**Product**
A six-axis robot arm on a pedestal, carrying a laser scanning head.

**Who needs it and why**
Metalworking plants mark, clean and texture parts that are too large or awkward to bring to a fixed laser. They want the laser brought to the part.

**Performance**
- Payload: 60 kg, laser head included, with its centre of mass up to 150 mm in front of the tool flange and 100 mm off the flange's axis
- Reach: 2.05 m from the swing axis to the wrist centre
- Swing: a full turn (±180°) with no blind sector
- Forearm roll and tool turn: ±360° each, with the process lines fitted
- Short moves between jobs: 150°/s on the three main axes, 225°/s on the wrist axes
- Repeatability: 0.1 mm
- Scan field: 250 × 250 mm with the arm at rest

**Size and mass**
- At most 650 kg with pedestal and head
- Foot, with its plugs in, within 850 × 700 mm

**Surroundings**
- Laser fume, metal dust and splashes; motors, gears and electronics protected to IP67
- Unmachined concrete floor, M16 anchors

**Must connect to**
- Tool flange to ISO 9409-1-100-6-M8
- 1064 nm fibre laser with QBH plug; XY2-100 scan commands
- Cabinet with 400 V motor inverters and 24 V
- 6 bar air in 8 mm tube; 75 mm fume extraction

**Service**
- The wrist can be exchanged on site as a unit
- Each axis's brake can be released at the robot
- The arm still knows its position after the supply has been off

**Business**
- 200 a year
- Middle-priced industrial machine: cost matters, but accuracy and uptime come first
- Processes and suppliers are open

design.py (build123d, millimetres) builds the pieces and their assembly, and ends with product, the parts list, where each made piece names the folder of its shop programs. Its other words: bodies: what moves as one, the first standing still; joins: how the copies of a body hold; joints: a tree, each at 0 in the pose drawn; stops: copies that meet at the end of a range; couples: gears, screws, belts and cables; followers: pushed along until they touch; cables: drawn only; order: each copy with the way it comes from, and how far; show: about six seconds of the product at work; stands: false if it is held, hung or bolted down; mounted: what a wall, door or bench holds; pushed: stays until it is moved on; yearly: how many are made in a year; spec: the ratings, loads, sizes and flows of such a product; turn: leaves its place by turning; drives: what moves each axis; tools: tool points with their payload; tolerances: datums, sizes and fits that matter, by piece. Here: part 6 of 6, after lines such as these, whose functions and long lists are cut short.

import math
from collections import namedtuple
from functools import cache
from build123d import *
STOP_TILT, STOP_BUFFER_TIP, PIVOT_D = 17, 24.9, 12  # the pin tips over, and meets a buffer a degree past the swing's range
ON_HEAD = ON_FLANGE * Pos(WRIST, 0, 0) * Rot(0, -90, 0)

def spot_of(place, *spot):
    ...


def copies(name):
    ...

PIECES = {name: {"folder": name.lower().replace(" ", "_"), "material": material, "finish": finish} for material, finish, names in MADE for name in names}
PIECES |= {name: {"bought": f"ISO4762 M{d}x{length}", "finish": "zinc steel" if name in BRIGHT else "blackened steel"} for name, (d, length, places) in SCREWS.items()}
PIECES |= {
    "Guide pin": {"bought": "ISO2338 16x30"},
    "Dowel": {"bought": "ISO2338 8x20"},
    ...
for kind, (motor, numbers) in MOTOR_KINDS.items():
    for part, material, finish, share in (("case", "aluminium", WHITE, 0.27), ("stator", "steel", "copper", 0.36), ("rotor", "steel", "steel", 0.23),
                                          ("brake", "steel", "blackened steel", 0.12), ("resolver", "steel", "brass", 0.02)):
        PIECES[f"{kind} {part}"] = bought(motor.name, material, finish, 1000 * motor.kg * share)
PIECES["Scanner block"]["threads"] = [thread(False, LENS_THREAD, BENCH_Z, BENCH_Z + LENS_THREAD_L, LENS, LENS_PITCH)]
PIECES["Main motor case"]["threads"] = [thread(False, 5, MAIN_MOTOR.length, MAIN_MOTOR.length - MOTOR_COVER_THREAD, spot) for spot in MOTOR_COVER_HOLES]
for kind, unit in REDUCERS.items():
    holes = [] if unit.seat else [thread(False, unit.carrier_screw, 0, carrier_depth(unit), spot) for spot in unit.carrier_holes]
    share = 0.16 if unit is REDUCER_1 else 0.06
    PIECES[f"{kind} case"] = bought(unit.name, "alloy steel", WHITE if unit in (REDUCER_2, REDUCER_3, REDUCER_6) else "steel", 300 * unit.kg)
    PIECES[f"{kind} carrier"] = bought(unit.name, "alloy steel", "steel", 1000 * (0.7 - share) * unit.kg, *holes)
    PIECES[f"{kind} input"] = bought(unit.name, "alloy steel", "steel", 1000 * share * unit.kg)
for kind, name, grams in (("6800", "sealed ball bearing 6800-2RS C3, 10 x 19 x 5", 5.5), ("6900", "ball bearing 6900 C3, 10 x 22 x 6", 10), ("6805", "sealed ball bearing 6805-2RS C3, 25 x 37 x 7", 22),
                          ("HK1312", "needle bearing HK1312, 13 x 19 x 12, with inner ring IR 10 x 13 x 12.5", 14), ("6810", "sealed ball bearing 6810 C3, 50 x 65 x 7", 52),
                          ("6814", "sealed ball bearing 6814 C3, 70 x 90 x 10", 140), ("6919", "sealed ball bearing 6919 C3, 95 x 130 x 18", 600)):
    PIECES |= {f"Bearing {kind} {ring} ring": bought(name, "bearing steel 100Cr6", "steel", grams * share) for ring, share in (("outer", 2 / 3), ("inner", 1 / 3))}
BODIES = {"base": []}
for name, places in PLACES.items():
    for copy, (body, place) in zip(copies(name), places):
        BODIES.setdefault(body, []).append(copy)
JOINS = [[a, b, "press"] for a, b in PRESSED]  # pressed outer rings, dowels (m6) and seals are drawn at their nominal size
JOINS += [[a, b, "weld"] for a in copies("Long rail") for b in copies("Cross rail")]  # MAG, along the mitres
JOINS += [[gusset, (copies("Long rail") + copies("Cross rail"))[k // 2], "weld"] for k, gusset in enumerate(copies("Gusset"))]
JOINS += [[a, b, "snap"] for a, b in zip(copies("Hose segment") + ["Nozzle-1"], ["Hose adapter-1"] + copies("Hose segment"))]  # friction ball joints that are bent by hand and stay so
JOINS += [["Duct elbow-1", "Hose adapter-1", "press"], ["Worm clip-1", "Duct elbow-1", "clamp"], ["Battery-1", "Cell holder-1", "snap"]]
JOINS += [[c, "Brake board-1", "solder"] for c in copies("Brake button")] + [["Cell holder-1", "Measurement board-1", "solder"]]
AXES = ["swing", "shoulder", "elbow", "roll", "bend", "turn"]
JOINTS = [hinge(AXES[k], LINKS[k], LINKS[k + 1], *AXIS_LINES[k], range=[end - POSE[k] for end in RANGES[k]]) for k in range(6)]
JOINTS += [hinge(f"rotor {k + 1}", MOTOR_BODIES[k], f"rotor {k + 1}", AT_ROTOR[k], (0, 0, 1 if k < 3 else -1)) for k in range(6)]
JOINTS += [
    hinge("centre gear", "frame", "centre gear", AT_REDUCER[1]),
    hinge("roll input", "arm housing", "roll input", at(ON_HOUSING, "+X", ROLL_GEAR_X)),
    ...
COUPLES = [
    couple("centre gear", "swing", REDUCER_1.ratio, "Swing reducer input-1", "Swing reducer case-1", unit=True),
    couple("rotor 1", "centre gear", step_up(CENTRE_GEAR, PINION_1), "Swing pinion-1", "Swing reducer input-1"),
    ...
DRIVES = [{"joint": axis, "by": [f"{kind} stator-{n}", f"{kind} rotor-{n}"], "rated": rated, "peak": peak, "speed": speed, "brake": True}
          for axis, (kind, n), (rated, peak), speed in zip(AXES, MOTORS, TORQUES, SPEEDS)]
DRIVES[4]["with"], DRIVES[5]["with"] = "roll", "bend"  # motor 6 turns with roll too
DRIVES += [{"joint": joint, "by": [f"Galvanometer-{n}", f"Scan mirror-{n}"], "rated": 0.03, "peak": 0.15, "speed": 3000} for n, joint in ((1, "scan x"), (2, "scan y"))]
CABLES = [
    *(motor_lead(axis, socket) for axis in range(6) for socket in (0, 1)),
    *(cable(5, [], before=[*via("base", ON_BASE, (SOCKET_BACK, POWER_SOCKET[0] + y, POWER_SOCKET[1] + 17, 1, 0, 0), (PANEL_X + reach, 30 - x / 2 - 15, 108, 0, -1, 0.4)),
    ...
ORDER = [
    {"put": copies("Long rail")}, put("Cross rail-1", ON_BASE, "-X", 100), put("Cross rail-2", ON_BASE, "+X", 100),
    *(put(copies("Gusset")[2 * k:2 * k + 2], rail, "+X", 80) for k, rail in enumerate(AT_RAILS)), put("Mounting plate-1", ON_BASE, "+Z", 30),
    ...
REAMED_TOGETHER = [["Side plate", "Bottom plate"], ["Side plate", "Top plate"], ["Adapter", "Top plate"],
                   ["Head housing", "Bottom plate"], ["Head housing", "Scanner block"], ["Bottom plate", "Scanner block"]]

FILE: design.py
product = {
    "name": "Six-axis laser processing robot",
    "yearly": 200,  # arms built with this head
    "pieces": PIECES,
    "bodies": BODIES,
    "joins": JOINS,
    "joints": JOINTS,
    "stops": [{"joint": "stop pin", "at": end, "between": ["Stop pin-1", buffer]} for end, buffer in zip((STOP_TILT, -STOP_TILT), copies("Stop buffer"))],
    "followers": [{"joint": "stop pin", "between": ["Stop pin-1", "Frame-1"], "pushed": True}],
    "couples": COUPLES,
    "drives": DRIVES,
    "tools": [{"on": "Tool flange-1", "at": spot_of(ON_HEAD, 0, 0, 0), "payload_kg": 60}],  # the laser head is part of these 60 kg
    "cables": CABLES,
    "order": ORDER,
    "tolerances": {"together": REAMED_TOGETHER},
    "stands": False,  # eight M16 anchors hold it to the floor; they are left out
    "mounted": copies("Long rail") + copies("Cross rail"),
    "spec": {"grams": 425000 + 105000 + 35000,  # the arm; pedestal and laser head by estimate
             "volts": 24,  # boards and brakes; the motors take 400 V from the inverters in the cabinet
             "mates": [["Tool flange-1", "PCD 100"]]},
    "show": [
        {"move": {"swing": -35, "shoulder": 26, "elbow": -8, "bend": -18, "turn": -35}, "seconds": 1.3},
        {"light": True, "seconds": 0.2},
        {"move": {"swing": 25, "turn": 25, "scan x": 11, "scan y": -11}, "seconds": 1.4},
        {"move": {"shoulder": 4, "elbow": 22, "bend": -26, "scan x": -11}, "seconds": 0.9},
        {"move": {"swing": 0, "roll": 40, "bend": -55, "turn": -30, "scan x": 11, "scan y": 11}, "seconds": 1.2},
        {"light": False, "seconds": 0.2},
        {"move": {axis: 0 for axis in [*AXES, "scan x", "scan y"]}, "seconds": 1.1},
    ],
}
